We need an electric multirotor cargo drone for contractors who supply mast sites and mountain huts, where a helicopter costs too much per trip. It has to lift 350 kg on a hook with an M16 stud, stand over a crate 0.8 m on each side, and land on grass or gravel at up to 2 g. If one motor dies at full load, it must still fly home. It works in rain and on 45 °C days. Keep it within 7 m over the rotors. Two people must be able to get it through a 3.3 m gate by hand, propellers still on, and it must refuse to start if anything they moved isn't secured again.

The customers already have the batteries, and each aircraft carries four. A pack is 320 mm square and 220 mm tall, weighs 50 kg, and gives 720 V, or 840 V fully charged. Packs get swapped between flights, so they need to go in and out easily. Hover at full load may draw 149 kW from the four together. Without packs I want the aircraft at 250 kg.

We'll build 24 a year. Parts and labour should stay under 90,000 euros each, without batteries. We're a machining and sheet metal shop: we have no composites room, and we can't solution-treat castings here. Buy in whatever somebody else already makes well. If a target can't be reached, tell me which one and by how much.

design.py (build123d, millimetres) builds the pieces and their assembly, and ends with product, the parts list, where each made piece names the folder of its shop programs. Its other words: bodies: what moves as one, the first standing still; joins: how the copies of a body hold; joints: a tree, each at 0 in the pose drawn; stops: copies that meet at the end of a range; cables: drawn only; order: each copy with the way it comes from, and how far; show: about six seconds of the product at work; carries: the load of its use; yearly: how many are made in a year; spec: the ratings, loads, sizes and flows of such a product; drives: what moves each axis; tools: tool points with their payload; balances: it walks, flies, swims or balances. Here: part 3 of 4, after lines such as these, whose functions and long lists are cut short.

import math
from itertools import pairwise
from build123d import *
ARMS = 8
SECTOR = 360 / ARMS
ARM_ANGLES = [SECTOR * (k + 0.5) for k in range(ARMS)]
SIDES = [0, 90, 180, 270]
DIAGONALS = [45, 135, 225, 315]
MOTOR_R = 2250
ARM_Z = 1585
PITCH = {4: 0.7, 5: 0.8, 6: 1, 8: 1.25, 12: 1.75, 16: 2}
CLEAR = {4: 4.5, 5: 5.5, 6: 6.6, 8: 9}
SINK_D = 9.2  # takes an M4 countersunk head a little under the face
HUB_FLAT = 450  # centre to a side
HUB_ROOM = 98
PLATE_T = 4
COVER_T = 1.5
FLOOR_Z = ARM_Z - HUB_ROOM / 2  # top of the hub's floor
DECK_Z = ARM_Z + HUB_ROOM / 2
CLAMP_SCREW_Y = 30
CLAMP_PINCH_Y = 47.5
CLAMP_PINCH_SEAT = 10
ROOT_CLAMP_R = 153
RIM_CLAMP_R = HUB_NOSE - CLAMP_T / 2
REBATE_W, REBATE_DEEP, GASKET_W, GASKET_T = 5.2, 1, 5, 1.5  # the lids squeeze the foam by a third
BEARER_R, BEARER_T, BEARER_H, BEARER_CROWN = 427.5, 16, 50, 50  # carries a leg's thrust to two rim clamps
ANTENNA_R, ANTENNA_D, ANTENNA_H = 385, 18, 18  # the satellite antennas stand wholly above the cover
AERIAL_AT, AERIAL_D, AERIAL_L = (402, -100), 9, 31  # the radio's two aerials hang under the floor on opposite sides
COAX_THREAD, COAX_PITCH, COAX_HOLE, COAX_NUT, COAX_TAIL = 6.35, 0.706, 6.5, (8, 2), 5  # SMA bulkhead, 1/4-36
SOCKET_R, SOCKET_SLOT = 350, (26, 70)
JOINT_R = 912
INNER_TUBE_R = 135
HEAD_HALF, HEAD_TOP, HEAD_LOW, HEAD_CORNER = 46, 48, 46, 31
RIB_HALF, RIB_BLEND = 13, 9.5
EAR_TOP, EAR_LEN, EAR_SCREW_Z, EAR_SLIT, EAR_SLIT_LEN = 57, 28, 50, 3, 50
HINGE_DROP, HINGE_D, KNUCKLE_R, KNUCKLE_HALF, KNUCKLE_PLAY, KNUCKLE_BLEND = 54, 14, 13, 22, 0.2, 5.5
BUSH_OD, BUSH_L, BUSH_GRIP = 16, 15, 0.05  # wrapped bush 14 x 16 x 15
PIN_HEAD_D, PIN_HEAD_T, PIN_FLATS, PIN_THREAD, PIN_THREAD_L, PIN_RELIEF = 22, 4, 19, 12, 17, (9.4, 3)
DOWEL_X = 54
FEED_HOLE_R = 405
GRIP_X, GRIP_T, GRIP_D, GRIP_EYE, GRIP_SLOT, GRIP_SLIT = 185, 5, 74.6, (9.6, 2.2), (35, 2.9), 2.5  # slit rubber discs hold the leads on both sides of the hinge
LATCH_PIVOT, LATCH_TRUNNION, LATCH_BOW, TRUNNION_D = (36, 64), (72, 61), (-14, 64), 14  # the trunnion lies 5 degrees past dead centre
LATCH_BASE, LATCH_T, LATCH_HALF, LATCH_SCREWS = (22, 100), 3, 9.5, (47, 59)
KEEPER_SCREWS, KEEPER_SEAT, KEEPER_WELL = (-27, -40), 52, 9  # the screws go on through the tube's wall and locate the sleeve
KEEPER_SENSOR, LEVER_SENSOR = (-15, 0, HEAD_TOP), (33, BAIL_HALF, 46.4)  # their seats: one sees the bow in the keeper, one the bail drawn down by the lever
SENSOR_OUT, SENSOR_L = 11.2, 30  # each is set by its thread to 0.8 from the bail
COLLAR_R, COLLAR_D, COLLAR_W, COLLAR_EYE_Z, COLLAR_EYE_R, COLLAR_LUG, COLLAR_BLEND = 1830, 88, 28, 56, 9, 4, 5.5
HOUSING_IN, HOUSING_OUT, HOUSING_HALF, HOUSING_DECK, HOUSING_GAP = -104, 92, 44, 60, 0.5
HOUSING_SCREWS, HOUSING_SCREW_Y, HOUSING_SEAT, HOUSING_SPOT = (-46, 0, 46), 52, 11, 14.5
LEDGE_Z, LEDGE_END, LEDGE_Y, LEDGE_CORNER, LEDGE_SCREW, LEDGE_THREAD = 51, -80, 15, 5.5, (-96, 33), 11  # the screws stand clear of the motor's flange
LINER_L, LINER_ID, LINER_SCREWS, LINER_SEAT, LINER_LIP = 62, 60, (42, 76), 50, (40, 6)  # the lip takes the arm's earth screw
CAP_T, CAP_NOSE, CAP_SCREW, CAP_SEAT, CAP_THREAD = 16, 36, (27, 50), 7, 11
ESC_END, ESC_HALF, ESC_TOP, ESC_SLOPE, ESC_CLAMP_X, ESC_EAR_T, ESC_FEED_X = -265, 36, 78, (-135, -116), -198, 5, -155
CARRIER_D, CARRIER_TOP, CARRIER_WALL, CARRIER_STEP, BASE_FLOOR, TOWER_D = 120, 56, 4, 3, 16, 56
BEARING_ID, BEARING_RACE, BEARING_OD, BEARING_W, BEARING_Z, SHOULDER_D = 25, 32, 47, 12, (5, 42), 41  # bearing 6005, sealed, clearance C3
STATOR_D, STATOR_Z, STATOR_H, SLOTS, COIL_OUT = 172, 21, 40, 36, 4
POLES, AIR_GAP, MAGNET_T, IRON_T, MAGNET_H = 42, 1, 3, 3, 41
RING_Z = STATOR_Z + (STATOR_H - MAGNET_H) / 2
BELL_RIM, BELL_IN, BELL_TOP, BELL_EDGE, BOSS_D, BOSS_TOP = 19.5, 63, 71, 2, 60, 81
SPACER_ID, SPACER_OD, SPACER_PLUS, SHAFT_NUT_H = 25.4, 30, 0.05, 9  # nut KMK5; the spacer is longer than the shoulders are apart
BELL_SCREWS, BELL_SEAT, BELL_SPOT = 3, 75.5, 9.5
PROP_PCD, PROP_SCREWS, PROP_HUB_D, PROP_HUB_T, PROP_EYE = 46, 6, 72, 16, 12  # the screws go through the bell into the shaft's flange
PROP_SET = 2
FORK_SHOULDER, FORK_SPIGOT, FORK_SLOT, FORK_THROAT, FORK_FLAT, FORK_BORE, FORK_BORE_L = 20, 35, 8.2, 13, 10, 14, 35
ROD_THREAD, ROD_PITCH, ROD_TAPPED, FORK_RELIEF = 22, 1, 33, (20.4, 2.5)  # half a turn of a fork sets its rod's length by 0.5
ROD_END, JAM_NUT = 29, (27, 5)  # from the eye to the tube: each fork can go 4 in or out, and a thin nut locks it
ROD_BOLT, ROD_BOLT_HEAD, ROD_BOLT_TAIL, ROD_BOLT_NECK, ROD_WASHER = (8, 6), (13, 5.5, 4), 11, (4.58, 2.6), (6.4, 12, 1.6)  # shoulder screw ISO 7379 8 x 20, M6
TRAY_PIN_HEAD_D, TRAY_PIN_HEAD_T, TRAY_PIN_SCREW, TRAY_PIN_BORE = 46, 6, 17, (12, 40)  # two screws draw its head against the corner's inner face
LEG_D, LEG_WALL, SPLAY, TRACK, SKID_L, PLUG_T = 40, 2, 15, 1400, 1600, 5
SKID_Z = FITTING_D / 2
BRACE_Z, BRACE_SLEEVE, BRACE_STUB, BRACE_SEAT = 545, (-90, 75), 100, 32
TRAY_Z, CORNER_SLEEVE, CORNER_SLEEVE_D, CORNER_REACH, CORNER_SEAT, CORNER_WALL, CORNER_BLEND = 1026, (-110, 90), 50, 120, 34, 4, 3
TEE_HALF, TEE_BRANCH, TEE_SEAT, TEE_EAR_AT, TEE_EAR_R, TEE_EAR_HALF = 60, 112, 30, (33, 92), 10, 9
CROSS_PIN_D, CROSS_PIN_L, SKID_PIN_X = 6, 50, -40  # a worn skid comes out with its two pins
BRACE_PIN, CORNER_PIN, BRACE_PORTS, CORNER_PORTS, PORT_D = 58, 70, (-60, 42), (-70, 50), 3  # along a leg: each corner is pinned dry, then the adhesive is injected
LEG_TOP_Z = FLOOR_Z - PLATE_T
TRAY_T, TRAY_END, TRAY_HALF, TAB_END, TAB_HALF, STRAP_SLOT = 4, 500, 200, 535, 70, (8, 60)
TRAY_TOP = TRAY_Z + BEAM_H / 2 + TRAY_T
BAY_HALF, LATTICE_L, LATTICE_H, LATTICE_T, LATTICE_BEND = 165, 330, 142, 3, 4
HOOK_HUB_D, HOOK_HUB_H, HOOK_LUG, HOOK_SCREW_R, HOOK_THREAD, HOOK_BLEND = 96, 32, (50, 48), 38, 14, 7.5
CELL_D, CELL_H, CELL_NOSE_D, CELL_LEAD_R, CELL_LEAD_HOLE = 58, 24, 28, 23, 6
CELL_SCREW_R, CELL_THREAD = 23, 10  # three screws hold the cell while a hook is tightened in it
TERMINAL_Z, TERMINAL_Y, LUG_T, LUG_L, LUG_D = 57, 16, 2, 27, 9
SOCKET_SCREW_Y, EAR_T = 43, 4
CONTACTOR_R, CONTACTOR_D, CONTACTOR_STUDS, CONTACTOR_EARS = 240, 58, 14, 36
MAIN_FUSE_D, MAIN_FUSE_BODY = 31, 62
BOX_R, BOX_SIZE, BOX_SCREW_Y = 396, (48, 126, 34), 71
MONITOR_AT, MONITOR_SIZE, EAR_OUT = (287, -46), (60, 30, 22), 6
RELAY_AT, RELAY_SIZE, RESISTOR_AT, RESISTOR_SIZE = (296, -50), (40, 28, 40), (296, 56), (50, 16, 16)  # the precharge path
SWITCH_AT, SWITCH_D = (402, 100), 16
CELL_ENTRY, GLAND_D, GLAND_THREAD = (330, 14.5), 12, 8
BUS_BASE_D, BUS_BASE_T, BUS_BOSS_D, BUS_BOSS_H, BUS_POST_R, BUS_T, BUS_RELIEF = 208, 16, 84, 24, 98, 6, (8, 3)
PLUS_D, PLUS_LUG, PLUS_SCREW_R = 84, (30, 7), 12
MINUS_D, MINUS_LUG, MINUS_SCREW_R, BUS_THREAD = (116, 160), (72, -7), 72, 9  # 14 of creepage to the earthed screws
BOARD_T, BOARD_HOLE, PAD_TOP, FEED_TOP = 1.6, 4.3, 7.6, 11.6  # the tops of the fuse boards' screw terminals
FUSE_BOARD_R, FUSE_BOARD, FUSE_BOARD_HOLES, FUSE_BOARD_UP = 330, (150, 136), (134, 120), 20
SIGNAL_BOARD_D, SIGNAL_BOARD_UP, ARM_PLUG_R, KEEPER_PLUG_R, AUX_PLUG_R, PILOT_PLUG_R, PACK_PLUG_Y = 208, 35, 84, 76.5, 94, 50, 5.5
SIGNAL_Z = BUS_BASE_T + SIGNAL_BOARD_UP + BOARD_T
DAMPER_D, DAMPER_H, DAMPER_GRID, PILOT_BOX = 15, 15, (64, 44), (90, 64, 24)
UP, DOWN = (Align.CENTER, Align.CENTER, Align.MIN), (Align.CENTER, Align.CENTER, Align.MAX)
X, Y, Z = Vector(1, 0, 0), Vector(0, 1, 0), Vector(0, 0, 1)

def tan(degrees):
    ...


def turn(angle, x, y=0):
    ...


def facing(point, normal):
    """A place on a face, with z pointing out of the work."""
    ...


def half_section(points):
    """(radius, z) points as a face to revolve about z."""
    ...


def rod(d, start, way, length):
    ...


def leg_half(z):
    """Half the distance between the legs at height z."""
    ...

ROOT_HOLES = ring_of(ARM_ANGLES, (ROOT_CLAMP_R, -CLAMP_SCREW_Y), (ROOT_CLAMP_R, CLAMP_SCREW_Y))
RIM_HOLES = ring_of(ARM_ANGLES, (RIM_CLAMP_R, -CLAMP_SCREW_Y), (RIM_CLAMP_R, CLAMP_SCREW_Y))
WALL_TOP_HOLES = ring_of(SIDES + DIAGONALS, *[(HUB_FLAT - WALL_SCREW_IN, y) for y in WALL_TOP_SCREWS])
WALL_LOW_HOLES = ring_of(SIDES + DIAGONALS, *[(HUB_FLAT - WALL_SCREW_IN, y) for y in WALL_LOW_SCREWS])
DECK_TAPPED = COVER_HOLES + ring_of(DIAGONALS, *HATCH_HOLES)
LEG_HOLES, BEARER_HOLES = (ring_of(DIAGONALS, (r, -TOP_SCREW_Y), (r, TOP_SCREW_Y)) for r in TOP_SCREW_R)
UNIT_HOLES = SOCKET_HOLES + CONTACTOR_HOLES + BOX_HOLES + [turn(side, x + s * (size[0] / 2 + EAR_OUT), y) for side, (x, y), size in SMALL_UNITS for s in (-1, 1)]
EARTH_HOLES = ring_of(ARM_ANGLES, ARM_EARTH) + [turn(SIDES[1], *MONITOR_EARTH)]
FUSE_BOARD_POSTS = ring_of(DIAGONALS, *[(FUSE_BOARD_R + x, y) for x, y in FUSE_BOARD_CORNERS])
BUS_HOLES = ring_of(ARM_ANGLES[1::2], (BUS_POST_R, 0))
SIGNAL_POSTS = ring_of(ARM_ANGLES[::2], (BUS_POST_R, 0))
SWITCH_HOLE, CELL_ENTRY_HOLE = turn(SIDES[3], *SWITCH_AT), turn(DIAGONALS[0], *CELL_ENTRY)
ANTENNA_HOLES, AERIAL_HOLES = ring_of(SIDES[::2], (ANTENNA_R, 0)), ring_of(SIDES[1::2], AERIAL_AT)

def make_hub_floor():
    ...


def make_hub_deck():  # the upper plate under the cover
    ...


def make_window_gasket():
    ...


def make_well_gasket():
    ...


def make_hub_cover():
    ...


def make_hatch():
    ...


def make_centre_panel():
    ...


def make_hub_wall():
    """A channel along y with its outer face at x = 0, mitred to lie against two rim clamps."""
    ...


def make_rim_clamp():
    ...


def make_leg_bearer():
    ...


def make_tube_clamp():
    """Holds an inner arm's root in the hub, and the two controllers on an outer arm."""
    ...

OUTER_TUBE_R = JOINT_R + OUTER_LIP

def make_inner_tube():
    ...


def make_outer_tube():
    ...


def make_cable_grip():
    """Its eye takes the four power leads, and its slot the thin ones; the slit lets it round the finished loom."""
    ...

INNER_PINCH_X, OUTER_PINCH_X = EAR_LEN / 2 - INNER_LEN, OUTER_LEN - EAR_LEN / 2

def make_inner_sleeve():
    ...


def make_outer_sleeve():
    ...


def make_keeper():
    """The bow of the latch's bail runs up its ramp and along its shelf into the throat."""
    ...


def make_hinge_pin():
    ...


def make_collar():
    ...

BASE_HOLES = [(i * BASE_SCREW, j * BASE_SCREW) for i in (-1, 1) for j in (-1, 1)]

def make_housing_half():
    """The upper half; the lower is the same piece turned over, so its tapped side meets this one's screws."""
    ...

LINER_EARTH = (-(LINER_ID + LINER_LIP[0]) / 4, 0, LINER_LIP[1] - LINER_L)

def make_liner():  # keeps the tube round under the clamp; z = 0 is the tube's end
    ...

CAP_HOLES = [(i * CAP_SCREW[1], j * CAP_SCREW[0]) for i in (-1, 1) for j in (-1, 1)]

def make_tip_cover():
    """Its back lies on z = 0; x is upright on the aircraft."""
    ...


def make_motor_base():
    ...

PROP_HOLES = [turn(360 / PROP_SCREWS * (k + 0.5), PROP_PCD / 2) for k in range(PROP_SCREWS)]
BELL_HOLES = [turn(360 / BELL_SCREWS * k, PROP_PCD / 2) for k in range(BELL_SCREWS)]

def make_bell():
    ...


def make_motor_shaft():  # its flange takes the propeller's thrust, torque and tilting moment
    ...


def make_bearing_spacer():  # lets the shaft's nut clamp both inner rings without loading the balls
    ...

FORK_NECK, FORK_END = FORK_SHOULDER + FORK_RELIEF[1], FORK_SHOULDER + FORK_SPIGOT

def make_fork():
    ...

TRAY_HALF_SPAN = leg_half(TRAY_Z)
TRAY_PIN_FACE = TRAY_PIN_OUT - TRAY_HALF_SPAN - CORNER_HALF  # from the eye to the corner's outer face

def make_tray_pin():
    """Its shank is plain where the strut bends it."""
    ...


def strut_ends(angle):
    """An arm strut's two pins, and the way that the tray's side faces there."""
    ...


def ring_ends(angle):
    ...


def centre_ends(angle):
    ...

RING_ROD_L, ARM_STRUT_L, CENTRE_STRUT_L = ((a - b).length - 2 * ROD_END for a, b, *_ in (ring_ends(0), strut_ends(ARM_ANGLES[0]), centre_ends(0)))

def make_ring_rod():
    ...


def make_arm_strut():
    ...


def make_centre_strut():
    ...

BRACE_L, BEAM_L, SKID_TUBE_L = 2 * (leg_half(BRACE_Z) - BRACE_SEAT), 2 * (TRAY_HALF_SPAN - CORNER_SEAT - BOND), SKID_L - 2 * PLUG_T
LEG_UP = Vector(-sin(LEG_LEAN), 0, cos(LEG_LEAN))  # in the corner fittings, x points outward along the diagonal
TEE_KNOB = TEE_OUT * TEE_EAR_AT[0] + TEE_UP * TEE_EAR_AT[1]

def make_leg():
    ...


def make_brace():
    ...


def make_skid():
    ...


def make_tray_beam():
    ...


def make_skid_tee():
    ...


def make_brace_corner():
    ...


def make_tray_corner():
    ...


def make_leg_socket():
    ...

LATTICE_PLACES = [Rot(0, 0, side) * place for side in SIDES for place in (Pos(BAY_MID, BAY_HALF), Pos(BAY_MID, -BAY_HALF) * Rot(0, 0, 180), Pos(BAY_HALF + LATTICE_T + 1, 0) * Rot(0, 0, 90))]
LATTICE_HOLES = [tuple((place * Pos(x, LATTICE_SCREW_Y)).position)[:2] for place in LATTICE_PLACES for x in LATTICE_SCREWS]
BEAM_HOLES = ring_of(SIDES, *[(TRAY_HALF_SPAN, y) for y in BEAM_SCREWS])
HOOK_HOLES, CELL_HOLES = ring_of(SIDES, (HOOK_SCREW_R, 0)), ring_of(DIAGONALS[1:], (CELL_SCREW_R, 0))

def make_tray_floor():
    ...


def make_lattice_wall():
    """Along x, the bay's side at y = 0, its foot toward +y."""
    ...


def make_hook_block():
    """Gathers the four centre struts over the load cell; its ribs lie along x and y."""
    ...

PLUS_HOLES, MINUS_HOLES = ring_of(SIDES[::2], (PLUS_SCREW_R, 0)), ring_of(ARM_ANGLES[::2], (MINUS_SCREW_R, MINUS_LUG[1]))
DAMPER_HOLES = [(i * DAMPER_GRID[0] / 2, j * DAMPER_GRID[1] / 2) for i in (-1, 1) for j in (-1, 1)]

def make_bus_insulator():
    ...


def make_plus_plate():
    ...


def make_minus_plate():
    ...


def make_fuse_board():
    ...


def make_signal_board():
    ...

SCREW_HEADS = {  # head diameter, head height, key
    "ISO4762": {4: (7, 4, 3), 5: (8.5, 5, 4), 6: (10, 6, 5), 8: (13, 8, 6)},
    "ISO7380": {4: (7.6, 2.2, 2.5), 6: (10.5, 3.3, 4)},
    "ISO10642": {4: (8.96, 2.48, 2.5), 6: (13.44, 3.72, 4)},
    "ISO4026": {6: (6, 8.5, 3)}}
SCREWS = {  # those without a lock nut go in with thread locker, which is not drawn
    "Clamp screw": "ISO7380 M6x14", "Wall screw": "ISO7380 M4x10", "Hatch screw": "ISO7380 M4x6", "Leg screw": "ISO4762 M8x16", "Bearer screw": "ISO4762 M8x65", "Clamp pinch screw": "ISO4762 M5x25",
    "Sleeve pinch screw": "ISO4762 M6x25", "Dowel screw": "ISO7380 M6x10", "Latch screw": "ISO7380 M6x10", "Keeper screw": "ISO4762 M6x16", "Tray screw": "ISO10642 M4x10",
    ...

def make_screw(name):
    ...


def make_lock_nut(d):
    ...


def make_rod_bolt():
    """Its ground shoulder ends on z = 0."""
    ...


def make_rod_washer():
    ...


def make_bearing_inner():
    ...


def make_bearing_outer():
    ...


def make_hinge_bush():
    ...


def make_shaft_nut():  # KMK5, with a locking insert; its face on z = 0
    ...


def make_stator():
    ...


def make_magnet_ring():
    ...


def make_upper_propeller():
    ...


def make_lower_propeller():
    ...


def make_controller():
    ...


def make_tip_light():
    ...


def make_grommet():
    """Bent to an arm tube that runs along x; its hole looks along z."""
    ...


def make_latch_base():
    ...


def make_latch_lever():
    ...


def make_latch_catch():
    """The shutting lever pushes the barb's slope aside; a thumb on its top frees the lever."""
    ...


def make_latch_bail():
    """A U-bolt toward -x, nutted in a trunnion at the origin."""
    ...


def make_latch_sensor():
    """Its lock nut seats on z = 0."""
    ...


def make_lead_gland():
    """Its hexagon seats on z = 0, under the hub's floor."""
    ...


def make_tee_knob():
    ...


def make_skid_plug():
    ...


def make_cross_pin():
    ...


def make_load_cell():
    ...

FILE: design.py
def terminal_posts(places, foot):
    return [rod(16, (*at, foot), Z, TERMINAL_Z - foot) - rod(6, (*at, TERMINAL_Z), -Z, 12) for at in places]


def make_pack_socket():
    with BuildPart() as socket:
        with BuildSketch(Plane.XY.offset(-PLATE_T)):
            RectangleRounded(SOCKET_SLOT[0] - 1, SOCKET_SLOT[1] - 1, 6)
        extrude(amount=PLATE_T + TERMINAL_Z - 14)
        with BuildSketch():
            RectangleRounded(SOCKET_SLOT[0] + 8, 2 * SOCKET_SCREW_Y + 12, 5)
            with GridLocations(0, 2 * SOCKET_SCREW_Y, 1, 2):
                Circle(CLEAR[4] / 2, mode=Mode.SUBTRACT)
        extrude(amount=EAR_T)
        add(terminal_posts([(0, way * TERMINAL_Y) for way in (-1, 1)], TERMINAL_Z - 14))
        add([rod(d, (0, way * TERMINAL_Y, -PLATE_T), Z, 22) for way, d in ((-1, 14), (1, 17))], mode=Mode.SUBTRACT)  # unlike bores key the plug
    return socket.part


def make_contactor():
    with BuildPart() as contactor:
        Cylinder(CONTACTOR_D / 2, TERMINAL_Z - 3, align=UP)
        with BuildSketch():
            SlotCenterToCenter(2 * CONTACTOR_EARS, 12)
            with GridLocations(2 * CONTACTOR_EARS, 0, 2, 1):
                Circle(CLEAR[4] / 2, mode=Mode.SUBTRACT)
        extrude(amount=EAR_T)
        with Locations((0, 0, TERMINAL_Z - 3)):
            Box(3, CONTACTOR_D - 10, 10, align=UP)
            with GridLocations(2 * CONTACTOR_STUDS, 0, 2, 1):
                Cylinder(8, 3, align=UP)
        add([rod(6, (way * CONTACTOR_STUDS, 0, TERMINAL_Z), -Z, 12) for way in (-1, 1)], mode=Mode.SUBTRACT)
    return contactor.part


MAIN_FUSE_L = SOCKET_R - CONTACTOR_R - CONTACTOR_STUDS


def make_main_fuse():
    with BuildPart() as fuse:
        with BuildSketch():
            SlotCenterToCenter(MAIN_FUSE_L, 15)
            with GridLocations(MAIN_FUSE_L, 0, 2, 1):
                Circle(CLEAR[6] / 2, mode=Mode.SUBTRACT)
        extrude(amount=LUG_T)
        with Locations((0, 0, LUG_T / 2)):
            Cylinder(MAIN_FUSE_D / 2, MAIN_FUSE_BODY, rotation=(0, 90, 0))
    return fuse.part


def make_cable_lug():
    with BuildPart() as lug:
        with BuildSketch():
            with Locations((5, 0)):
                SlotCenterToCenter(10, 14)
            Circle(6.4 / 2, mode=Mode.SUBTRACT)
        extrude(amount=LUG_T)
        add(rod(LUG_D + 2, (LUG_L, 0, LUG_D / 2 + 1.2), -X, 16))
        add(rod(LUG_D, (LUG_L, 0, LUG_D / 2 + 1.2), -X, 13), mode=Mode.SUBTRACT)
    return lug.part


def avionics_box(height, fins):
    with BuildPart() as box:
        with BuildSketch():
            RectangleRounded(*BOX_SIZE[:2], 4)
        extrude(amount=height)
        with BuildSketch():
            SlotCenterToCenter(2 * BOX_SCREW_Y, 14, rotation=90)
            with GridLocations(0, 2 * BOX_SCREW_Y, 1, 2):
                Circle(CLEAR[4] / 2, mode=Mode.SUBTRACT)
        extrude(amount=EAR_T)
        if fins:
            with Locations((0, 0, height)), GridLocations(8, 0, fins, 1):
                Box(4, 2 * BOX_SIZE[1], 10, mode=Mode.SUBTRACT)
    return box.part


def make_converter():
    return avionics_box(BOX_SIZE[2], 5)


def make_backup_battery():
    return avionics_box(BOX_SIZE[2] + 10, 0)


def make_radio():
    return avionics_box(BOX_SIZE[2] - 8, 3)


def eared_box(size):
    with BuildPart() as box:
        with BuildSketch():
            RectangleRounded(*size[:2], 3)
        extrude(amount=size[2])
        with BuildSketch():
            SlotCenterToCenter(size[0] + 2 * EAR_OUT, 12)
            with GridLocations(size[0] + 2 * EAR_OUT, 0, 2, 1):
                Circle(CLEAR[4] / 2, mode=Mode.SUBTRACT)
        extrude(amount=EAR_T)
    return box.part


def make_insulation_monitor():
    return eared_box(MONITOR_SIZE)


def make_precharge_relay():
    return eared_box(RELAY_SIZE)


def make_precharge_resistor():
    return eared_box(RESISTOR_SIZE)


def stub_antenna(d, high, panel):
    """It stands on z = 0, and its threaded socket goes down through the panel."""
    with BuildPart() as antenna:
        Cylinder(d / 2, high, align=UP)
        fillet(antenna.faces().sort_by(Axis.Z)[-1].edges(), d / 4)
        Cylinder(COAX_THREAD / 2, panel + COAX_TAIL, align=DOWN)
    return antenna.part


def make_antenna():
    return stub_antenna(ANTENNA_D, ANTENNA_H, COVER_T)


def make_radio_aerial():
    return stub_antenna(AERIAL_D, AERIAL_L, PLATE_T)


def make_ground_switch():
    """Its bezel lies under z = 0."""
    with BuildPart() as switch:
        revolve(half_section([(0, -1), (5, -1), (5, -1.5), (8, -1.5), (9, 0), (SWITCH_D / 2, 0), (SWITCH_D / 2, 22), (6, 22), (6, 30), (0, 30)]), Axis.Z)
    return switch.part


def panel_nut(d, flats, high):
    with BuildPart() as nut:
        with BuildSketch():
            RegularPolygon(flats / 2, 6, major_radius=False)
            Circle(d / 2, mode=Mode.SUBTRACT)
        extrude(amount=high)
    return nut.part


def make_switch_nut():
    return panel_nut(SWITCH_D, 19, 2.5)


def make_gland_nut():
    return panel_nut(GLAND_D, 15, 2.8)


def make_coax_nut():
    return panel_nut(COAX_THREAD, *COAX_NUT)


def make_jam_nut():
    return panel_nut(ROD_THREAD, *JAM_NUT)


def standoff(length, stud):
    with BuildPart() as post:
        with BuildSketch():
            RegularPolygon(7 / 2, 6, major_radius=False)
        extrude(amount=length)
        Cylinder(4 / 2, stud, align=DOWN)
        with Locations((0, 0, length)):
            Hole(4 / 2, 8)
    return post.part


def make_short_standoff():
    return standoff(FUSE_BOARD_UP, 4)


def make_long_standoff():
    return standoff(SIGNAL_BOARD_UP, 8)


def make_damper():
    with BuildPart() as damper:
        Cylinder(DAMPER_D / 2, DAMPER_H, align=UP)
        Cylinder(4 / 2, DAMPER_H + 6, align=UP)
        Cylinder(4 / 2, 5.5, align=UP, mode=Mode.SUBTRACT)
    return damper.part


def make_flight_controller():
    with BuildPart() as box:
        with BuildSketch():
            RectangleRounded(*PILOT_BOX[:2], 6)
        extrude(amount=PILOT_BOX[2])
        chamfer(box.faces().sort_by(Axis.Z)[-1].edges(), 3)
        with Locations(*DAMPER_HOLES):
            Cylinder(4 / 2, 8, align=UP, mode=Mode.SUBTRACT)
    return box.part


# ================================================================ where the copies stand
HERE, OVER = Location(), Rot(180, 0, 0)


def within(frames, *places):
    return [frame * place for frame in frames for place in places]


def spots(points, z, attitude=HERE):
    return [Pos(x, y, z) * attitude for x, y in points]


def along(start, way, up=None):
    """A place whose x runs that way."""
    return Location(Plane(origin=start, x_dir=way, z_dir=up or way.cross(Y if abs(way.normalized().Y) < 0.9 else X)))


def round_about(angles, z):
    return [Pos(0, 0, z) * Rot(0, 0, angle) for angle in angles]


def corner_frames(z):
    return within(round_about(DIAGONALS, z), Pos(leg_half(z) * math.sqrt(2), 0))


def tee_frame(angle):
    foot = Vector(*turn(angle, TRACK / math.sqrt(2)), SKID_Z)
    return along(foot, Vector(0, -foot.Y, 0), Vector(-math.copysign(tan(SPLAY), foot.X), 0, 1))


def rod_ends(a, b, axis_a, axis_b):
    """The forks of a rod from a to b; each pin is square to the rod and to the axis given for its end."""
    return [along(a, b - a, (b - a).cross(axis_a)), along(b, a - b, (b - a).cross(axis_b))]


ARM_FRAMES, SIDE_FRAMES, DIAGONAL_FRAMES = round_about(ARM_ANGLES, ARM_Z), round_about(SIDES, FLOOR_Z), round_about(DIAGONALS, FLOOR_Z)
HUB_SIDES = round_about([k * SECTOR for k in range(ARMS)], ARM_Z)
JOINTS, TIPS = within(ARM_FRAMES, Pos(JOINT_R, 0)), within(ARM_FRAMES, Pos(MOTOR_R, 0))
HALVES = within(TIPS, HERE, OVER)
MOTORS = within(HALVES, Pos(0, 0, HOUSING_DECK))
ROTORS = [motor * Rot(0, 0, 90 + (0 if m % 2 else PROP_SET)) for m, motor in enumerate(MOTORS)]
ROOT_CLAMPS, RIM_CLAMPS = within(ARM_FRAMES, Pos(ROOT_CLAMP_R, 0)), within(ARM_FRAMES, Pos(RIM_CLAMP_R, 0))
ESC_CLAMPS, COLLARS = within(TIPS, Pos(ESC_CLAMP_X, 0)), within(ARM_FRAMES, Pos(COLLAR_R, 0))
TIP_FACES = within(TIPS, Pos(HOUSING_OUT, 0) * Rot(0, 90, 0))
FEED_SIDES = [(-1) ** k for k in range(ARMS)]  # the side of each arm on which its fuse board lies
RING_FORKS = [rod_ends(a, b, a + b - 2 * ARM_Z * Z, a + b - 2 * ARM_Z * Z) for a, b in map(ring_ends, ARM_ANGLES)]
STRUT_FORKS = [rod_ends(top, foot, Z.cross(top), out) for top, foot, out in map(strut_ends, ARM_ANGLES)]
CENTRE_FORKS = [rod_ends(top, foot, Z, Z) for top, foot in map(centre_ends, DIAGONALS)]
FORKS = [fork for pair in RING_FORKS + STRUT_FORKS + CENTRE_FORKS for fork in pair]
TRAY_PINS = [along(foot.position, -strut_ends(angle)[2], foot.z_axis.direction) for angle, (_, foot) in zip(ARM_ANGLES, STRUT_FORKS)]
TEES, HOOK = [tee_frame(angle) for angle in DIAGONALS], Pos(0, 0, TRAY_TOP) * Rot(0, 0, DIAGONALS[0])
SKIDS = [along((side * TRACK / 2, 0, SKID_Z), Y, Vector(-side * tan(SPLAY), 0, 1)) for side in (1, -1)]
COVER_TOP, FUSE_BOARD_Z = DECK_Z + PLATE_T + COVER_T, FLOOR_Z + FUSE_BOARD_UP
SECTOR_FRAMES = SIDE_FRAMES + DIAGONAL_FRAMES
PACK_LUGS = [Pos(SOCKET_R, -TERMINAL_Y, TERMINAL_Z) * Rot(0, 0, 180), Pos(CONTACTOR_R - CONTACTOR_STUDS, TERMINAL_Y, TERMINAL_Z) * Rot(0, 0, 180)]
BUS_LUGS = [Pos(*MINUS_LUG, BUS_BASE_T + BUS_T), Pos(*PLUS_LUG, BUS_BOSS_H + BUS_T)]
LUGS = within(SIDE_FRAMES, *PACK_LUGS) + within(SECTOR_FRAMES, *BUS_LUGS)
MAIN_FUSES = within(SIDE_FRAMES, Pos(SOCKET_R - MAIN_FUSE_L / 2, TERMINAL_Y, TERMINAL_Z))
BOXES = within(SIDE_FRAMES, Pos(BOX_R, 0))
BAIL_RISE = math.degrees(math.atan2(LATCH_BOW[1] - LATCH_TRUNNION[1], LATCH_TRUNNION[0] - LATCH_BOW[0]))
LOWER_RACE_Z = BEARING_Z[0] - SPACER_PLUS

PLACES = {
    "Hub floor": [Pos(0, 0, FLOOR_Z - PLATE_T)],
    "Hub deck": [Pos(0, 0, DECK_Z)],
    "Window gasket": round_about(SIDES + DIAGONALS, DECK_Z + PLATE_T - REBATE_DEEP),
    "Well gasket": [Pos(0, 0, DECK_Z + PLATE_T - REBATE_DEEP)],
    "Hub cover": [Pos(0, 0, DECK_Z + PLATE_T)],
    "Centre panel": [Pos(0, 0, DECK_Z + PLATE_T)],
    "Hatch": round_about(DIAGONALS, DECK_Z + PLATE_T),
    "Hub wall": within(HUB_SIDES, Pos(HUB_FLAT, 0)),
    "Root clamp": ROOT_CLAMPS,
    "Rim clamp": RIM_CLAMPS,
    "Leg bearer": within(DIAGONAL_FRAMES, Pos(BEARER_R, 0)),
    "Inner tube": within(ARM_FRAMES, Pos(INNER_TUBE_R, 0)),
    "Inner sleeve": JOINTS,
    "Outer sleeve": JOINTS,
    "Hinge pin": within(JOINTS, facing((0, HEAD_HALF, -HINGE_DROP), Y)),
    "Hinge nut": within(JOINTS, facing((0, -HEAD_HALF, -HINGE_DROP), -Y)),
    "Hinge bush": within(JOINTS, *[facing((0, side * (KNUCKLE_HALF - 1 - BUSH_L), -HINGE_DROP), side * Y) for side in (-1, 1)]),
    "Keeper": JOINTS,
    "Latch base": JOINTS,
    "Latch lever": JOINTS,
    "Latch catch": JOINTS,
    "Latch bail": within(JOINTS, Pos(LATCH_TRUNNION[0], 0, LATCH_TRUNNION[1]) * Rot(0, BAIL_RISE, 0)),
    "Latch sensor": within(JOINTS, Pos(*KEEPER_SENSOR), Pos(*LEVER_SENSOR)),
    "Outer tube": within(ARM_FRAMES, Pos(OUTER_TUBE_R, 0)),
    "Cable grip": within(JOINTS, *[Pos(side * GRIP_X - GRIP_T / 2, 0) * Location(Plane.YZ) for side in (-1, 1)]),
    "Collar": COLLARS,
    "Controller clamp": ESC_CLAMPS,
    "Liner": TIP_FACES,
    "Housing half": HALVES,
    "Tip cover": TIP_FACES,
    "Tip light": TIP_FACES,
    "Controller": HALVES,
    "Inner grommet": [arm * Pos(FEED_HOLE_R, 0) * Rot(-90 * side, 0, 0) for arm, side in zip(ARM_FRAMES, FEED_SIDES)],
    "Outer grommet": within(HALVES, Pos(ESC_FEED_X, 0)),
    "Motor base": MOTORS,
    "Stator": within(MOTORS, Pos(0, 0, STATOR_Z)),
    "Bearing outer": within(MOTORS, *[Pos(0, 0, z) for z in BEARING_Z]),
    "Bearing inner": within(MOTORS, Pos(0, 0, LOWER_RACE_Z), Pos(0, 0, BEARING_Z[1])),
    "Bearing spacer": within(MOTORS, Pos(0, 0, LOWER_RACE_Z + BEARING_W)),
    "Motor shaft": ROTORS,
    "Shaft nut": within(ROTORS, Pos(0, 0, LOWER_RACE_Z)),
    "Bell": ROTORS,
    "Magnet ring": within(ROTORS, Pos(0, 0, RING_Z)),
    "Upper propeller": within(ROTORS[::2], Pos(0, 0, BOSS_TOP + PROP_HUB_T / 2)),
    "Lower propeller": within(ROTORS[1::2], Pos(0, 0, BOSS_TOP + PROP_HUB_T / 2) * OVER),
    "Ring rod": [pair[0] * Pos(ROD_END, 0) for pair in RING_FORKS],
    "Arm strut": [pair[0] * Pos(ROD_END, 0) for pair in STRUT_FORKS],
    "Centre strut": [pair[0] * Pos(ROD_END, 0) for pair in CENTRE_FORKS],
    "Fork": FORKS,
    "Jam nut": within(FORKS, facing(X * ROD_END, -X)),
    "Rod bolt": within(FORKS, Pos(0, 0, -FORK_FLAT)),
    "Rod washer": within(FORKS, Pos(0, 0, -FORK_FLAT) * OVER),
    "Rod nut": within(FORKS, Pos(0, 0, -FORK_FLAT - ROD_WASHER[2]) * OVER),
    "Tray pin": TRAY_PINS,
    "Leg": within(corner_frames(SKID_Z), along(LEG_UP * TEE_SEAT, LEG_UP)),
    "Leg socket": corner_frames(LEG_TOP_Z),
    "Tray corner": corner_frames(TRAY_Z),
    "Brace corner": corner_frames(BRACE_Z),
    "Leg pin": [frame * facing(LEG_UP * pin, Y) for z, pin in ((BRACE_Z, BRACE_PIN), (TRAY_Z, CORNER_PIN)) for frame in corner_frames(z)],
    "Tray beam": within(round_about(SIDES, TRAY_Z), Pos(TRAY_HALF_SPAN, 0) * Rot(0, 0, 90)),
    "Brace": within(round_about(SIDES, BRACE_Z), Pos(leg_half(BRACE_Z), -BRACE_L / 2) * Rot(0, 0, 90)),
    "Skid tee": TEES,
    "Tee knob": within(TEES, facing(TEE_KNOB + Y * TEE_EAR_HALF, Y)),
    "Skid": within(SKIDS, Pos(-SKID_TUBE_L / 2, 0)),
    "Skid pin": within(TEES, facing(X * SKID_PIN_X, Y)),
    "Skid plug": within(SKIDS, *[facing(X * (end * SKID_TUBE_L / 2), end * X) for end in (-1, 1)]),
    "Tray floor": [Pos(0, 0, TRAY_TOP - TRAY_T)],
    "Lattice wall": within([Pos(0, 0, TRAY_TOP)], *LATTICE_PLACES),
    "Hook block": [HOOK],
    "Load cell": [HOOK],
    "Lead gland": spots([CELL_ENTRY_HOLE], FLOOR_Z - PLATE_T),
    "Gland nut": spots([CELL_ENTRY_HOLE], FLOOR_Z),
    "Pack socket": within(SIDE_FRAMES, Pos(SOCKET_R, 0)),
    "Contactor": within(SIDE_FRAMES, Pos(CONTACTOR_R, TERMINAL_Y)),
    "Main fuse": MAIN_FUSES,
    "Cable lug": LUGS,
    "Converter": BOXES[::2],
    "Backup battery": [BOXES[1]],
    "Radio": [BOXES[3]],
    "Insulation monitor": [SIDE_FRAMES[1] * Pos(*MONITOR_AT)],
    "Precharge relay": [SIDE_FRAMES[2] * Pos(*RELAY_AT)],
    "Precharge resistor": [SIDE_FRAMES[2] * Pos(*RESISTOR_AT)],
    "Ground switch": spots([SWITCH_HOLE], FLOOR_Z - PLATE_T),
    "Switch nut": spots([SWITCH_HOLE], FLOOR_Z),
    "Antenna": spots(ANTENNA_HOLES, COVER_TOP),
    "Radio aerial": spots(AERIAL_HOLES, FLOOR_Z - PLATE_T, OVER),
    "Coax nut": spots(AERIAL_HOLES, FLOOR_Z) + spots(ANTENNA_HOLES, COVER_TOP - COVER_T, OVER),
    "Bus insulator": [Pos(0, 0, FLOOR_Z)],
    "Plus plate": [Pos(0, 0, FLOOR_Z + BUS_BOSS_H)],
    "Minus plate": [Pos(0, 0, FLOOR_Z + BUS_BASE_T)],
    "Short standoff": spots(FUSE_BOARD_POSTS, FLOOR_Z),
    "Fuse board": within(DIAGONAL_FRAMES, Pos(FUSE_BOARD_R, 0, FUSE_BOARD_UP)),
    "Long standoff": spots(SIGNAL_POSTS, FLOOR_Z + BUS_BASE_T),
    "Signal board": [Pos(0, 0, FLOOR_Z + SIGNAL_Z - BOARD_T)],
    "Damper": spots(DAMPER_HOLES, FLOOR_Z + SIGNAL_Z),
    "Flight controller": [Pos(0, 0, FLOOR_Z + SIGNAL_Z + DAMPER_H)],
    "Clamp screw": spots(ROOT_HOLES + RIM_HOLES, FLOOR_Z - PLATE_T, OVER) + spots(ROOT_HOLES + RIM_HOLES, COVER_TOP),
    "Wall screw": spots(WALL_LOW_HOLES, FLOOR_Z - PLATE_T, OVER) + spots(WALL_TOP_HOLES, COVER_TOP),
    "Hatch screw": spots(DECK_TAPPED, COVER_TOP),
    "Leg screw": spots(LEG_HOLES, FLOOR_Z),
    "Bearer screw": spots(BEARER_HOLES, FLOOR_Z + BEARER_H),
    "Clamp pinch screw": within(ROOT_CLAMPS + RIM_CLAMPS + ESC_CLAMPS, Pos(0, CLAMP_PINCH_Y, CLAMP_PINCH_SEAT)),
    "Sleeve pinch screw": [frame * facing((x, RIB_HALF, side * EAR_SCREW_Z), Y) for joint, collar in zip(JOINTS, COLLARS)
                           for frame, x, side in ((joint, INNER_PINCH_X, 1), (joint, OUTER_PINCH_X, -1), (collar, 0, 1))],
    "Dowel screw": within(JOINTS, *[facing((DOWEL_X, side * HEAD_HALF, 0), side * Y) for side in (-1, 1)]),
    "Latch screw": within(JOINTS, *[Pos(x, 0, HEAD_TOP + LATCH_T) for x in LATCH_SCREWS]),
    "Keeper screw": within(JOINTS, *[Pos(x, 0, KEEPER_SEAT) for x in KEEPER_SCREWS]),
    "Root screw": within(ROOT_CLAMPS, Pos(0, 0, HUB_ROOM / 2)),
    "Tray pin screw": within(TRAY_PINS, *[facing((TRAY_PIN_FACE, 0, way * TRAY_PIN_SCREW), -X) for way in (-1, 1)]),
    "Cell screw": within([HOOK], *spots(CELL_HOLES, HOOK_HUB_H)),
    "Earth screw": within(TIP_FACES, Pos(*LINER_EARTH)) + spots(EARTH_HOLES, FLOOR_Z),
    "Tray screw": spots(BEAM_HOLES, TRAY_TOP - (SINK_D - SCREW_HEADS["ISO10642"][4][0]) / 2),
    "Lattice screw": spots(LATTICE_HOLES, TRAY_TOP + LATTICE_T),
    "Hook screw": spots(HOOK_HOLES, TRAY_TOP - TRAY_T, OVER),
    "Housing screw": within(HALVES, *[Pos(x, HOUSING_SCREW_Y, HOUSING_SEAT) for x in HOUSING_SCREWS]),
    "Liner screw": within(HALVES, *[Pos(x, 0, LINER_SEAT) for x in LINER_SCREWS]),
    "Controller screw": within(HALVES, *[Pos(x, side * y, z + ESC_EAR_T) for x, y, z in ((*LEDGE_SCREW, LEDGE_Z), (ESC_CLAMP_X, CLAMP_SCREW_Y, HUB_ROOM / 2)) for side in (-1, 1)]),

    "Cover screw": within(TIP_FACES, *spots(CAP_HOLES, CAP_SEAT)),
    "Motor screw": within(MOTORS, *spots(BASE_HOLES, BASE_FLOOR)),
    "Bell screw": within(ROTORS, *spots(BELL_HOLES, BELL_SEAT)),
    "Propeller screw": within(ROTORS, *spots(PROP_HOLES, BOSS_TOP + PROP_HUB_T)),
    "Unit screw": spots(UNIT_HOLES, FLOOR_Z + EAR_T),
    "Insulator screw": spots(BUS_HOLES, FLOOR_Z + BUS_BASE_T),
    "Bus screw": spots(PLUS_HOLES, FLOOR_Z + BUS_BOSS_H + BUS_T) + spots(MINUS_HOLES, FLOOR_Z + BUS_BASE_T + BUS_T),
    "Terminal screw": within(LUGS + within(MAIN_FUSES, Pos(-MAIN_FUSE_L / 2, 0), Pos(MAIN_FUSE_L / 2, 0)), Pos(0, 0, LUG_T)),
    "Board screw": spots(DAMPER_HOLES, FLOOR_Z + SIGNAL_Z - BOARD_T, OVER) + spots(SIGNAL_POSTS, FLOOR_Z + SIGNAL_Z) + spots(FUSE_BOARD_POSTS, FUSE_BOARD_Z + BOARD_T),
}


def placed(piece, name):
    return [at * piece for at in PLACES[name]]


if __name__ == "__main__":
    assembly = Compound(children=[
        *placed(make_hub_floor(), "Hub floor"),  # Hub floor
        *placed(make_hub_deck(), "Hub deck"),  # Hub deck
        *placed(make_window_gasket(), "Window gasket"),  # Window gasket
        *placed(make_well_gasket(), "Well gasket"),  # Well gasket
        *placed(make_hub_cover(), "Hub cover"),  # Hub cover
        *placed(make_centre_panel(), "Centre panel"),  # Centre panel
        *placed(make_hatch(), "Hatch"),  # Hatch
        *placed(make_hub_wall(), "Hub wall"),  # Hub wall
        *placed(make_tube_clamp(), "Root clamp"),  # Root clamp
        *placed(make_rim_clamp(), "Rim clamp"),  # Rim clamp
        *placed(make_leg_bearer(), "Leg bearer"),  # Leg bearer
        *placed(make_inner_tube(), "Inner tube"),  # Inner tube
        *placed(make_inner_sleeve(), "Inner sleeve"),  # Inner sleeve
        *placed(make_outer_sleeve(), "Outer sleeve"),  # Outer sleeve
        *placed(make_hinge_pin(), "Hinge pin"),  # Hinge pin
        *placed(make_lock_nut(PIN_THREAD), "Hinge nut"),  # Hinge nut
        *placed(make_hinge_bush(), "Hinge bush"),  # Hinge bush
        *placed(make_keeper(), "Keeper"),  # Keeper
        *placed(make_latch_base(), "Latch base"),  # Latch base
        *placed(make_latch_lever(), "Latch lever"),  # Latch lever
        *placed(make_latch_bail(), "Latch bail"),  # Latch bail
        *placed(make_latch_catch(), "Latch catch"),  # Latch catch
        *placed(make_latch_sensor(), "Latch sensor"),  # Latch sensor
        *placed(make_outer_tube(), "Outer tube"),  # Outer tube
        *placed(make_cable_grip(), "Cable grip"),  # Cable grip
        *placed(make_collar(), "Collar"),  # Collar
        *placed(make_tube_clamp(), "Controller clamp"),  # Controller clamp
        *placed(make_liner(), "Liner"),  # Liner
        *placed(make_housing_half(), "Housing half"),  # Housing half
        *placed(make_tip_cover(), "Tip cover"),  # Tip cover
        *placed(make_tip_light(), "Tip light"),  # Tip light
        *placed(make_controller(), "Controller"),  # Controller
        *placed(make_grommet(), "Inner grommet"),  # Inner grommet
        *placed(make_grommet(), "Outer grommet"),  # Outer grommet
        *placed(make_motor_base(), "Motor base"),  # Motor base
        *placed(make_stator(), "Stator"),  # Stator
        *placed(make_bearing_outer(), "Bearing outer"),  # Bearing outer
        *placed(make_bearing_inner(), "Bearing inner"),  # Bearing inner
        *placed(make_bearing_spacer(), "Bearing spacer"),  # Bearing spacer
        *placed(make_motor_shaft(), "Motor shaft"),  # Motor shaft
        *placed(make_shaft_nut(), "Shaft nut"),  # Shaft nut
        *placed(make_bell(), "Bell"),  # Bell
        *placed(make_magnet_ring(), "Magnet ring"),  # Magnet ring
        *placed(make_upper_propeller(), "Upper propeller"),  # Upper propeller
        *placed(make_lower_propeller(), "Lower propeller"),  # Lower propeller
        *placed(make_ring_rod(), "Ring rod"),  # Ring rod
        *placed(make_arm_strut(), "Arm strut"),  # Arm strut
        *placed(make_centre_strut(), "Centre strut"),  # Centre strut
        *placed(make_fork(), "Fork"),  # Fork
        *placed(make_jam_nut(), "Jam nut"),  # Jam nut
        *placed(make_rod_bolt(), "Rod bolt"),  # Rod bolt
        *placed(make_rod_washer(), "Rod washer"),  # Rod washer
        *placed(make_lock_nut(ROD_BOLT[1]), "Rod nut"),  # Rod nut
        *placed(make_tray_pin(), "Tray pin"),  # Tray pin
        *placed(make_leg(), "Leg"),  # Leg
        *placed(make_leg_socket(), "Leg socket"),  # Leg socket
        *placed(make_tray_corner(), "Tray corner"),  # Tray corner
        *placed(make_brace_corner(), "Brace corner"),  # Brace corner
        *placed(make_tray_beam(), "Tray beam"),  # Tray beam
        *placed(make_brace(), "Brace"),  # Brace
        *placed(make_skid_tee(), "Skid tee"),  # Skid tee
        *placed(make_tee_knob(), "Tee knob"),  # Tee knob
        *placed(make_skid(), "Skid"),  # Skid
        *placed(make_cross_pin(), "Skid pin"),  # Skid pin
        *placed(make_cross_pin(), "Leg pin"),  # Leg pin
        *placed(make_skid_plug(), "Skid plug"),  # Skid plug
        *placed(make_tray_floor(), "Tray floor"),  # Tray floor
        *placed(make_lattice_wall(), "Lattice wall"),  # Lattice wall
        *placed(make_hook_block(), "Hook block"),  # Hook block
        *placed(make_load_cell(), "Load cell"),  # Load cell
        *placed(make_lead_gland(), "Lead gland"),  # Lead gland
        *placed(make_gland_nut(), "Gland nut"),  # Gland nut
        *placed(make_pack_socket(), "Pack socket"),  # Pack socket
        *placed(make_contactor(), "Contactor"),  # Contactor
        *placed(make_main_fuse(), "Main fuse"),  # Main fuse
        *placed(make_cable_lug(), "Cable lug"),  # Cable lug
        *placed(make_converter(), "Converter"),  # Converter
        *placed(make_backup_battery(), "Backup battery"),  # Backup battery
        *placed(make_radio(), "Radio"),  # Radio
        *placed(make_insulation_monitor(), "Insulation monitor"),  # Insulation monitor
        *placed(make_ground_switch(), "Ground switch"),  # Ground switch
        *placed(make_switch_nut(), "Switch nut"),  # Switch nut
        *placed(make_antenna(), "Antenna"),  # Antenna
        *placed(make_radio_aerial(), "Radio aerial"),  # Radio aerial
        *placed(make_coax_nut(), "Coax nut"),  # Coax nut
        *placed(make_precharge_relay(), "Precharge relay"),  # Precharge relay
        *placed(make_precharge_resistor(), "Precharge resistor"),  # Precharge resistor
        *placed(make_bus_insulator(), "Bus insulator"),  # Bus insulator
        *placed(make_plus_plate(), "Plus plate"),  # Plus plate
        *placed(make_minus_plate(), "Minus plate"),  # Minus plate
        *placed(make_short_standoff(), "Short standoff"),  # Short standoff
        *placed(make_fuse_board(), "Fuse board"),  # Fuse board
        *placed(make_long_standoff(), "Long standoff"),  # Long standoff
        *placed(make_signal_board(), "Signal board"),  # Signal board
        *placed(make_damper(), "Damper"),  # Damper
        *placed(make_flight_controller(), "Flight controller"),  # Flight controller
        *placed(make_screw("Clamp screw"), "Clamp screw"),  # Clamp screw
        *placed(make_screw("Wall screw"), "Wall screw"),  # Wall screw
        *placed(make_screw("Hatch screw"), "Hatch screw"),  # Hatch screw
        *placed(make_screw("Leg screw"), "Leg screw"),  # Leg screw
        *placed(make_screw("Bearer screw"), "Bearer screw"),  # Bearer screw
        *placed(make_screw("Clamp pinch screw"), "Clamp pinch screw"),  # Clamp pinch screw
        *placed(make_screw("Sleeve pinch screw"), "Sleeve pinch screw"),  # Sleeve pinch screw
        *placed(make_screw("Dowel screw"), "Dowel screw"),  # Dowel screw
        *placed(make_screw("Latch screw"), "Latch screw"),  # Latch screw
        *placed(make_screw("Keeper screw"), "Keeper screw"),  # Keeper screw
        *placed(make_screw("Root screw"), "Root screw"),  # Root screw
        *placed(make_screw("Tray pin screw"), "Tray pin screw"),  # Tray pin screw
        *placed(make_screw("Cell screw"), "Cell screw"),  # Cell screw
        *placed(make_screw("Earth screw"), "Earth screw"),  # Earth screw
        *placed(make_screw("Tray screw"), "Tray screw"),  # Tray screw
        *placed(make_screw("Lattice screw"), "Lattice screw"),  # Lattice screw
        *placed(make_screw("Hook screw"), "Hook screw"),  # Hook screw
        *placed(make_screw("Housing screw"), "Housing screw"),  # Housing screw
        *placed(make_screw("Liner screw"), "Liner screw"),  # Liner screw
        *placed(make_screw("Controller screw"), "Controller screw"),  # Controller screw
        *placed(make_screw("Cover screw"), "Cover screw"),  # Cover screw
        *placed(make_screw("Motor screw"), "Motor screw"),  # Motor screw
        *placed(make_screw("Bell screw"), "Bell screw"),  # Bell screw
        *placed(make_screw("Propeller screw"), "Propeller screw"),  # Propeller screw
        *placed(make_screw("Unit screw"), "Unit screw"),  # Unit screw
        *placed(make_screw("Insulator screw"), "Insulator screw"),  # Insulator screw
        *placed(make_screw("Bus screw"), "Bus screw"),  # Bus screw
        *placed(make_screw("Terminal screw"), "Terminal screw"),  # Terminal screw
        *placed(make_screw("Board screw"), "Board screw"),  # Board screw
    ])


# ================================================================ the product
PLACE = {f"{name}-{n}": at for name, places in PLACES.items() for n, at in enumerate(places, 1)}
RODS = len(FORKS) // 2


def each(name, k=0, shares=1):
    """The copies of a piece, or share k of them."""
    count = len(PLACES[name]) // shares
    return [f"{name}-{k * count + n + 1}" for n in range(count)]


def one(name, k=0):
    return f"{name}-{k + 1}"


def on_arm_k(k, *names):
    return [copy for name in names for copy in each(name, k, ARMS)]


def on_motor(m, *names):
    return [copy for name in names for copy in each(name, m, len(MOTORS))]


def numbers(vector):
    return [round(v, 5) + 0 for v in vector]


def point(frame, *xyz):
    return (frame * Pos(*xyz)).position


def heading(frame, way):
    return numbers(point(frame, *way) - frame.position)


def thread(d, start, end, male=False, pitch=None):
    return {"male": male, "d": d, "pitch": pitch or PITCH[d], "from": list(start), "to": list(end)}


def made(folder, material, finish, **more):
    return {"folder": folder, "material": material, "finish": finish, **more}


def bought(name, material, finish, grams, **more):
    return {"bought": name, "material": material, "finish": finish, "grams": grams, **more}


# The castings are A356-T6: solution treated, quenched and aged before they are machined, which no step says
AL, AL_HARD, AL_SHEET, AL_CAST, STEEL = "aluminium 6061-T6", "aluminium 7075-T6", "aluminium 5052-H32", "aluminium A356", "alloy steel 42CrMo4"
BLACK, OLIVE, SLATE, GREY, SILVER = (f"{colour} anodised aluminium" for colour in ("#262629", "#2f3531", "#454543", "#6c6c6c", "#94949c"))
OLIVE_PAINT, SLATE_PAINT, STONE_PAINT = "#2f3531 paint", "#454543 paint", "#6e6e68 paint"
LATCH = "adjustable draw latch with M8 U-bolt and safety catch, 9 kN"
MOTOR = f"frameless outrunner motor {STATOR_D} x {STATOR_H}, {SLOTS} slots, {POLES} poles, 5.5 rpm/V, 720 V, class H, 14 kW and 55 N m continuous, 28 kW for 10 s"
POSTS = lambda places: [thread(6, (*at, TERMINAL_Z), (*at, TERMINAL_Z - 12)) for at in places]
TAPPED = lambda length: [thread(ROD_THREAD, (end, 0, 0), (end + way * ROD_TAPPED, 0, 0), pitch=ROD_PITCH) for end, way in ((0, 1), (length, -1))]
BULKHEAD = lambda panel: [thread(COAX_THREAD, (0, 0, 0), (0, 0, -panel - COAX_TAIL), male=True, pitch=COAX_PITCH)]
STUDDED = lambda length, stud: [thread(4, (0, 0, 0), (0, 0, -stud), male=True), thread(4, (0, 0, length), (0, 0, length - 8))]

PIECES = {
    "Hub floor": made("hub_floor", AL, GREY),
    "Hub deck": made("hub_deck", AL, GREY),
    "Window gasket": made("window_gasket", "foam", "black rubber"),
    "Well gasket": made("well_gasket", "foam", "black rubber"),
    "Hub cover": made("hub_cover", AL_SHEET, SILVER),
    "Centre panel": made("centre_panel", AL_SHEET, SILVER),
    "Hatch": made("hatch", AL_SHEET, SILVER),
    "Hub wall": made("hub_wall", "aluminium 6063-T6", SLATE),
    "Root clamp": made("tube_clamp", AL, OLIVE),
    "Controller clamp": made("tube_clamp", AL, OLIVE),
    "Rim clamp": made("rim_clamp", AL, SLATE),
    "Leg bearer": made("leg_bearer", AL_HARD, GREY),
    "Inner tube": made("inner_tube", AL_HARD, BLACK),
    "Outer tube": made("outer_tube", AL_HARD, BLACK),
    "Inner sleeve": made("inner_sleeve", AL_HARD, SLATE),
    "Outer sleeve": made("outer_sleeve", AL_HARD, SLATE),
    "Hinge pin": made("hinge_pin", STEEL, "zinc steel"),
    "Keeper": made("keeper", STEEL, "#1e1e20 zinc steel"),
    "Cable grip": made("cable_grip", "rubber", "black rubber"),
    "Collar": made("collar", AL, BLACK),
    "Liner": made("liner", AL, "aluminium"),
    "Housing half": made("housing_half", AL, OLIVE),
    "Tip cover": made("tip_cover", "PA12", OLIVE_PAINT),
    "Motor base": made("motor_base", AL, OLIVE),
    "Motor shaft": made("motor_shaft", STEEL, "blackened steel"),
    "Bearing spacer": made("bearing_spacer", AL, "aluminium"),
    "Bell": made("bell", AL, OLIVE),
    "Ring rod": made("ring_rod", AL, BLACK, threads=TAPPED(RING_ROD_L)),
    "Arm strut": made("arm_strut", AL, BLACK, threads=TAPPED(ARM_STRUT_L)),
    "Centre strut": made("centre_strut", AL, BLACK, threads=TAPPED(CENTRE_STRUT_L)),
    "Fork": made("fork", AL_HARD, "aluminium", threads=[thread(ROD_THREAD, (FORK_NECK, 0, 0), (FORK_END, 0, 0), male=True, pitch=ROD_PITCH)]),
    "Tray pin": made("tray_pin", STEEL, "zinc steel"),
    "Leg": made("leg", AL_HARD, BLACK),
    "Brace": made("brace", AL, BLACK),
    "Skid": made("skid", AL_HARD, BLACK),
    "Leg socket": made("leg_socket", AL_CAST, SLATE_PAINT),
    "Tray corner": made("tray_corner", AL_CAST, SLATE_PAINT),
    "Brace corner": made("brace_corner", AL_CAST, STONE_PAINT),
    "Skid tee": made("skid_tee", AL_CAST, STONE_PAINT),
    "Tray beam": made("tray_beam", AL, BLACK),
    "Tray floor": made("tray_floor", AL, SLATE),
    "Lattice wall": made("lattice_wall", AL_SHEET, BLACK),
    "Hook block": made("hook_block", AL_HARD, SLATE),
    "Bus insulator": made("bus_insulator", "phenolic laminate", "#7a4a25 plastic"),
    "Plus plate": made("plus_plate", "copper", "tin"),
    "Minus plate": made("minus_plate", "copper", "tin"),
    "Fuse board": made("fuse_board", "FR4", "green plastic"),
    "Signal board": made("signal_board", "FR4", "green plastic"),
    "Upper propeller": bought("carbon propeller 63 x 23 inch, clockwise", "carbon composite", "#2a2a2c plastic", 1035),
    "Lower propeller": bought("carbon propeller 63 x 23 inch, anticlockwise", "carbon composite", "#2a2a2c plastic", 1035),
    "Stator": bought(MOTOR, "electrical steel and copper", "copper", 3300),
    "Magnet ring": bought(MOTOR, "steel and NdFeB", "nickel", 970),
    "Controller": bought("sensorless silicon carbide motor controller 850 V, 25 A from the bus and 40 A in the phases, 45 and 65 A for 10 s, CAN and pulse inputs, IP67", "aluminium", OLIVE, 1000),
    "Tip light": bought("LED position light 24 V 3 W", "PC", "#3a403c plastic", 45),
    "Bearing inner": {"bought": "BEARING 6005"},
    "Bearing outer": {"bought": "BEARING 6005"},
    "Shaft nut": bought("self-locking slotted nut KMK5, M25x1.5", "steel", "blackened steel", 35, threads=[thread(25, (0, 0, 0), (0, 0, -SHAFT_NUT_H), pitch=1.5)]),
    "Hinge bush": bought("wrapped composite bush 14 x 16 x 15", "mild steel strip with sintered bronze and PTFE lining", "tin-plated steel", 5.3),
    "Hinge nut": {"bought": "ISO7040 M12"},
    "Rod bolt": bought("shoulder screw 8 x 20, M6, ISO 7379, 12.9", "alloy steel 12.9", "blackened steel", 15.1,
                       threads=[thread(ROD_BOLT[1], (0, 0, -ROD_BOLT_NECK[1]), (0, 0, -ROD_BOLT_TAIL), male=True)]),
    "Rod washer": {"bought": "ISO7089 M6"},
    "Rod nut": {"bought": "ISO7040 M6"},
    "Jam nut": bought("hex lock nut M22x1, 27 across flats, 5 high", "steel", "zinc steel", 10, threads=[thread(ROD_THREAD, (0, 0, 0), (0, 0, JAM_NUT[1]), pitch=ROD_PITCH)]),
    "Latch base": bought(LATCH, "steel", "blackened steel", 75),
    "Latch lever": bought(LATCH, "steel", "blackened steel", 90),
    "Latch bail": bought(LATCH, "steel", "blackened steel", 140),
    "Latch catch": bought(LATCH, "spring steel", "blackened steel", 4),
    "Latch sensor": bought("inductive sensor M5 x 30, 24 V, 1.5 mm, flush, PNP normally open, with lock nut", "stainless steel", "stainless steel", 6,
                           threads=[thread(5, (0, 0, 0), (0, 0, SENSOR_OUT - SENSOR_L), male=True, pitch=0.5)]),
    "Inner grommet": bought("rubber grommet for a 24 mm hole in 3 mm", "rubber", "black rubber", 3),
    "Outer grommet": bought("rubber grommet for a 24 mm hole in 3 mm", "rubber", "black rubber", 3),
    "Lead gland": bought("brass cable gland M12 x 1.5 with long thread, cable 3 to 6.5 mm, IP68", "brass", "nickel", 14, threads=[thread(GLAND_D, (0, 0, 0), (0, 0, GLAND_THREAD), male=True, pitch=1.5)]),
    "Gland nut": bought("hex lock nut M12x1.5, 15 across flats, 2.8 high", "brass", "nickel", 2, threads=[thread(GLAND_D, (0, 0, 0), (0, 0, 2.8), pitch=1.5)]),
    "Tee knob": bought("knurled thumb screw DIN 464 M6 x 20", "steel", "blackened steel", 30, threads=[thread(6, (0, 0, 0), (0, 0, -20), male=True)]),
    **{name: bought("slotted spring pin ISO 8752 6 x 50", "spring steel", "blackened steel", 7) for name in ("Skid pin", "Leg pin")},
    "Skid plug": bought("ribbed rubber end plug for tube 40 x 2", "rubber", "black rubber", 11),
    "Load cell": bought("compression load cell 10 kN with amplifier, 24 V, output 0 to 10 V, M16 hook thread", "stainless steel", "stainless steel", 380,
                        threads=[thread(16, (0, 0, -TRAY_T), (0, 0, CELL_H - TRAY_T)), *[thread(6, (*at, CELL_H), (*at, CELL_H - CELL_THREAD)) for at in CELL_HOLES]]),
    "Pack socket": bought("touch-proof two-pole battery socket 1000 V 200 A with three signal pins", "PA6-GF30", "black plastic", 160, threads=POSTS([(0, -TERMINAL_Y), (0, TERMINAL_Y)])),
    "Contactor": bought("sealed DC contactor 900 V 200 A with an auxiliary make contact, coil 24 V", "PBT-GF30", "black plastic", 400, threads=POSTS([(-CONTACTOR_STUDS, 0), (CONTACTOR_STUDS, 0)])),
    "Main fuse": bought("bolt-down fuse 1000 V DC 200 A", "ceramic and copper", "white plastic", 150),
    "Precharge relay": bought("sealed DC relay 1000 V 20 A, coil 24 V", "PBT-GF30", "black plastic", 110),
    "Precharge resistor": bought("aluminium-housed resistor 220 ohm 50 W, 2500 J, 1250 V", "aluminium", "#b08d3c anodised aluminium", 32),
    "Cable lug": bought("insulated tube lug 25 mm2, M6", "copper", "tin", 9),
    "Converter": bought("isolated DC converter 500-850 V to 24 V 10 A, fused input", "aluminium", "aluminium", 320),
    "Backup battery": bought("Li-ion backup battery 22 V 2.5 Ah with charger, protection, thermistor and timed shut-off", "ABS", "black plastic", 380),
    "Radio": bought("telemetry and command radio 2.4 GHz, 24 V 8 W, two aerial sockets, two switching outputs 3.3 V", "aluminium", BLACK, 190),
    "Insulation monitor": bought("insulation monitor for a floating bus to 1000 V DC, 24 V 1 W, fused inputs, PNP output that is on while the insulation is good", "PBT-GF30", "black plastic", 60),
    "Flight controller": bought("flight controller 24 V 6 W, three inertial units, barometer, two-antenna satellite receiver, three CAN buses, 16 pulse outputs, 3.3 V logic", "aluminium", BLACK, 180,
                                threads=[thread(4, (x, y, 0), (x, y, 8)) for x, y in DAMPER_HOLES]),
    "Antenna": bought("active satellite antenna 18 x 18 with sealed SMA bulkhead", "ABS", "black plastic", 11, threads=BULKHEAD(COVER_T)),
    "Radio aerial": bought("stub aerial 2.4 GHz, 9 x 31, with sealed SMA bulkhead", "TPE", "black rubber", 6, threads=BULKHEAD(PLATE_T)),
    "Coax nut": bought("SMA bulkhead nut 1/4-36, 8 across flats, 2 high", "brass", "nickel", 0.4, threads=[thread(COAX_THREAD, (0, 0, 0), (0, 0, COAX_NUT[1]), pitch=COAX_PITCH)]),
    "Ground switch": bought("latching push switch 16 mm, four poles, 24 V 3 A", "stainless steel", "stainless steel", 14, threads=[thread(16, (0, 0, 0), (0, 0, 22), male=True, pitch=1)]),
    "Switch nut": bought("hex lock nut M16x1, 19 across flats, 2.5 high", "brass", "nickel", 2.6, threads=[thread(16, (0, 0, 0), (0, 0, 2.5), pitch=1)]),
    "Short standoff": bought("board spacer with stud M4, 20 long", "brass", "nickel", 7, threads=STUDDED(FUSE_BOARD_UP, 4)),
    "Long standoff": bought("board spacer with stud M4, 35 long", "brass", "nickel", 12, threads=STUDDED(SIGNAL_BOARD_UP, 8)),
    "Damper": bought("silicone gel mount 15 x 15 M4, 0.5 N/mm, stud 6 mm and tapped hole", "silicone", "black rubber", 6,
                     threads=[thread(4, (0, 0, 0), (0, 0, 5.5)), thread(4, (0, 0, DAMPER_H), (0, 0, DAMPER_H + 6), male=True)]),
    **{name: {"bought": size, "finish": "stainless steel" if name in ("Wall screw", "Hatch screw") else "blackened steel"} for name, size in SCREWS.items()},
}

# ---------------------------------------------------------------- bodies, joins and axes
ROTOR_NAMES = [f"{level} rotor {k + 1}" for k in range(ARMS) for level in ("upper", "lower")]
PROPELLERS = [one(name, k) for k in range(ARMS) for name in ("Upper propeller", "Lower propeller")]
ROD_TUBES = each("Ring rod") + each("Arm strut") + each("Centre strut")
BODIES, JOINS, AXES, STOPS, DRIVES = {"frame": []}, [], [], [], []
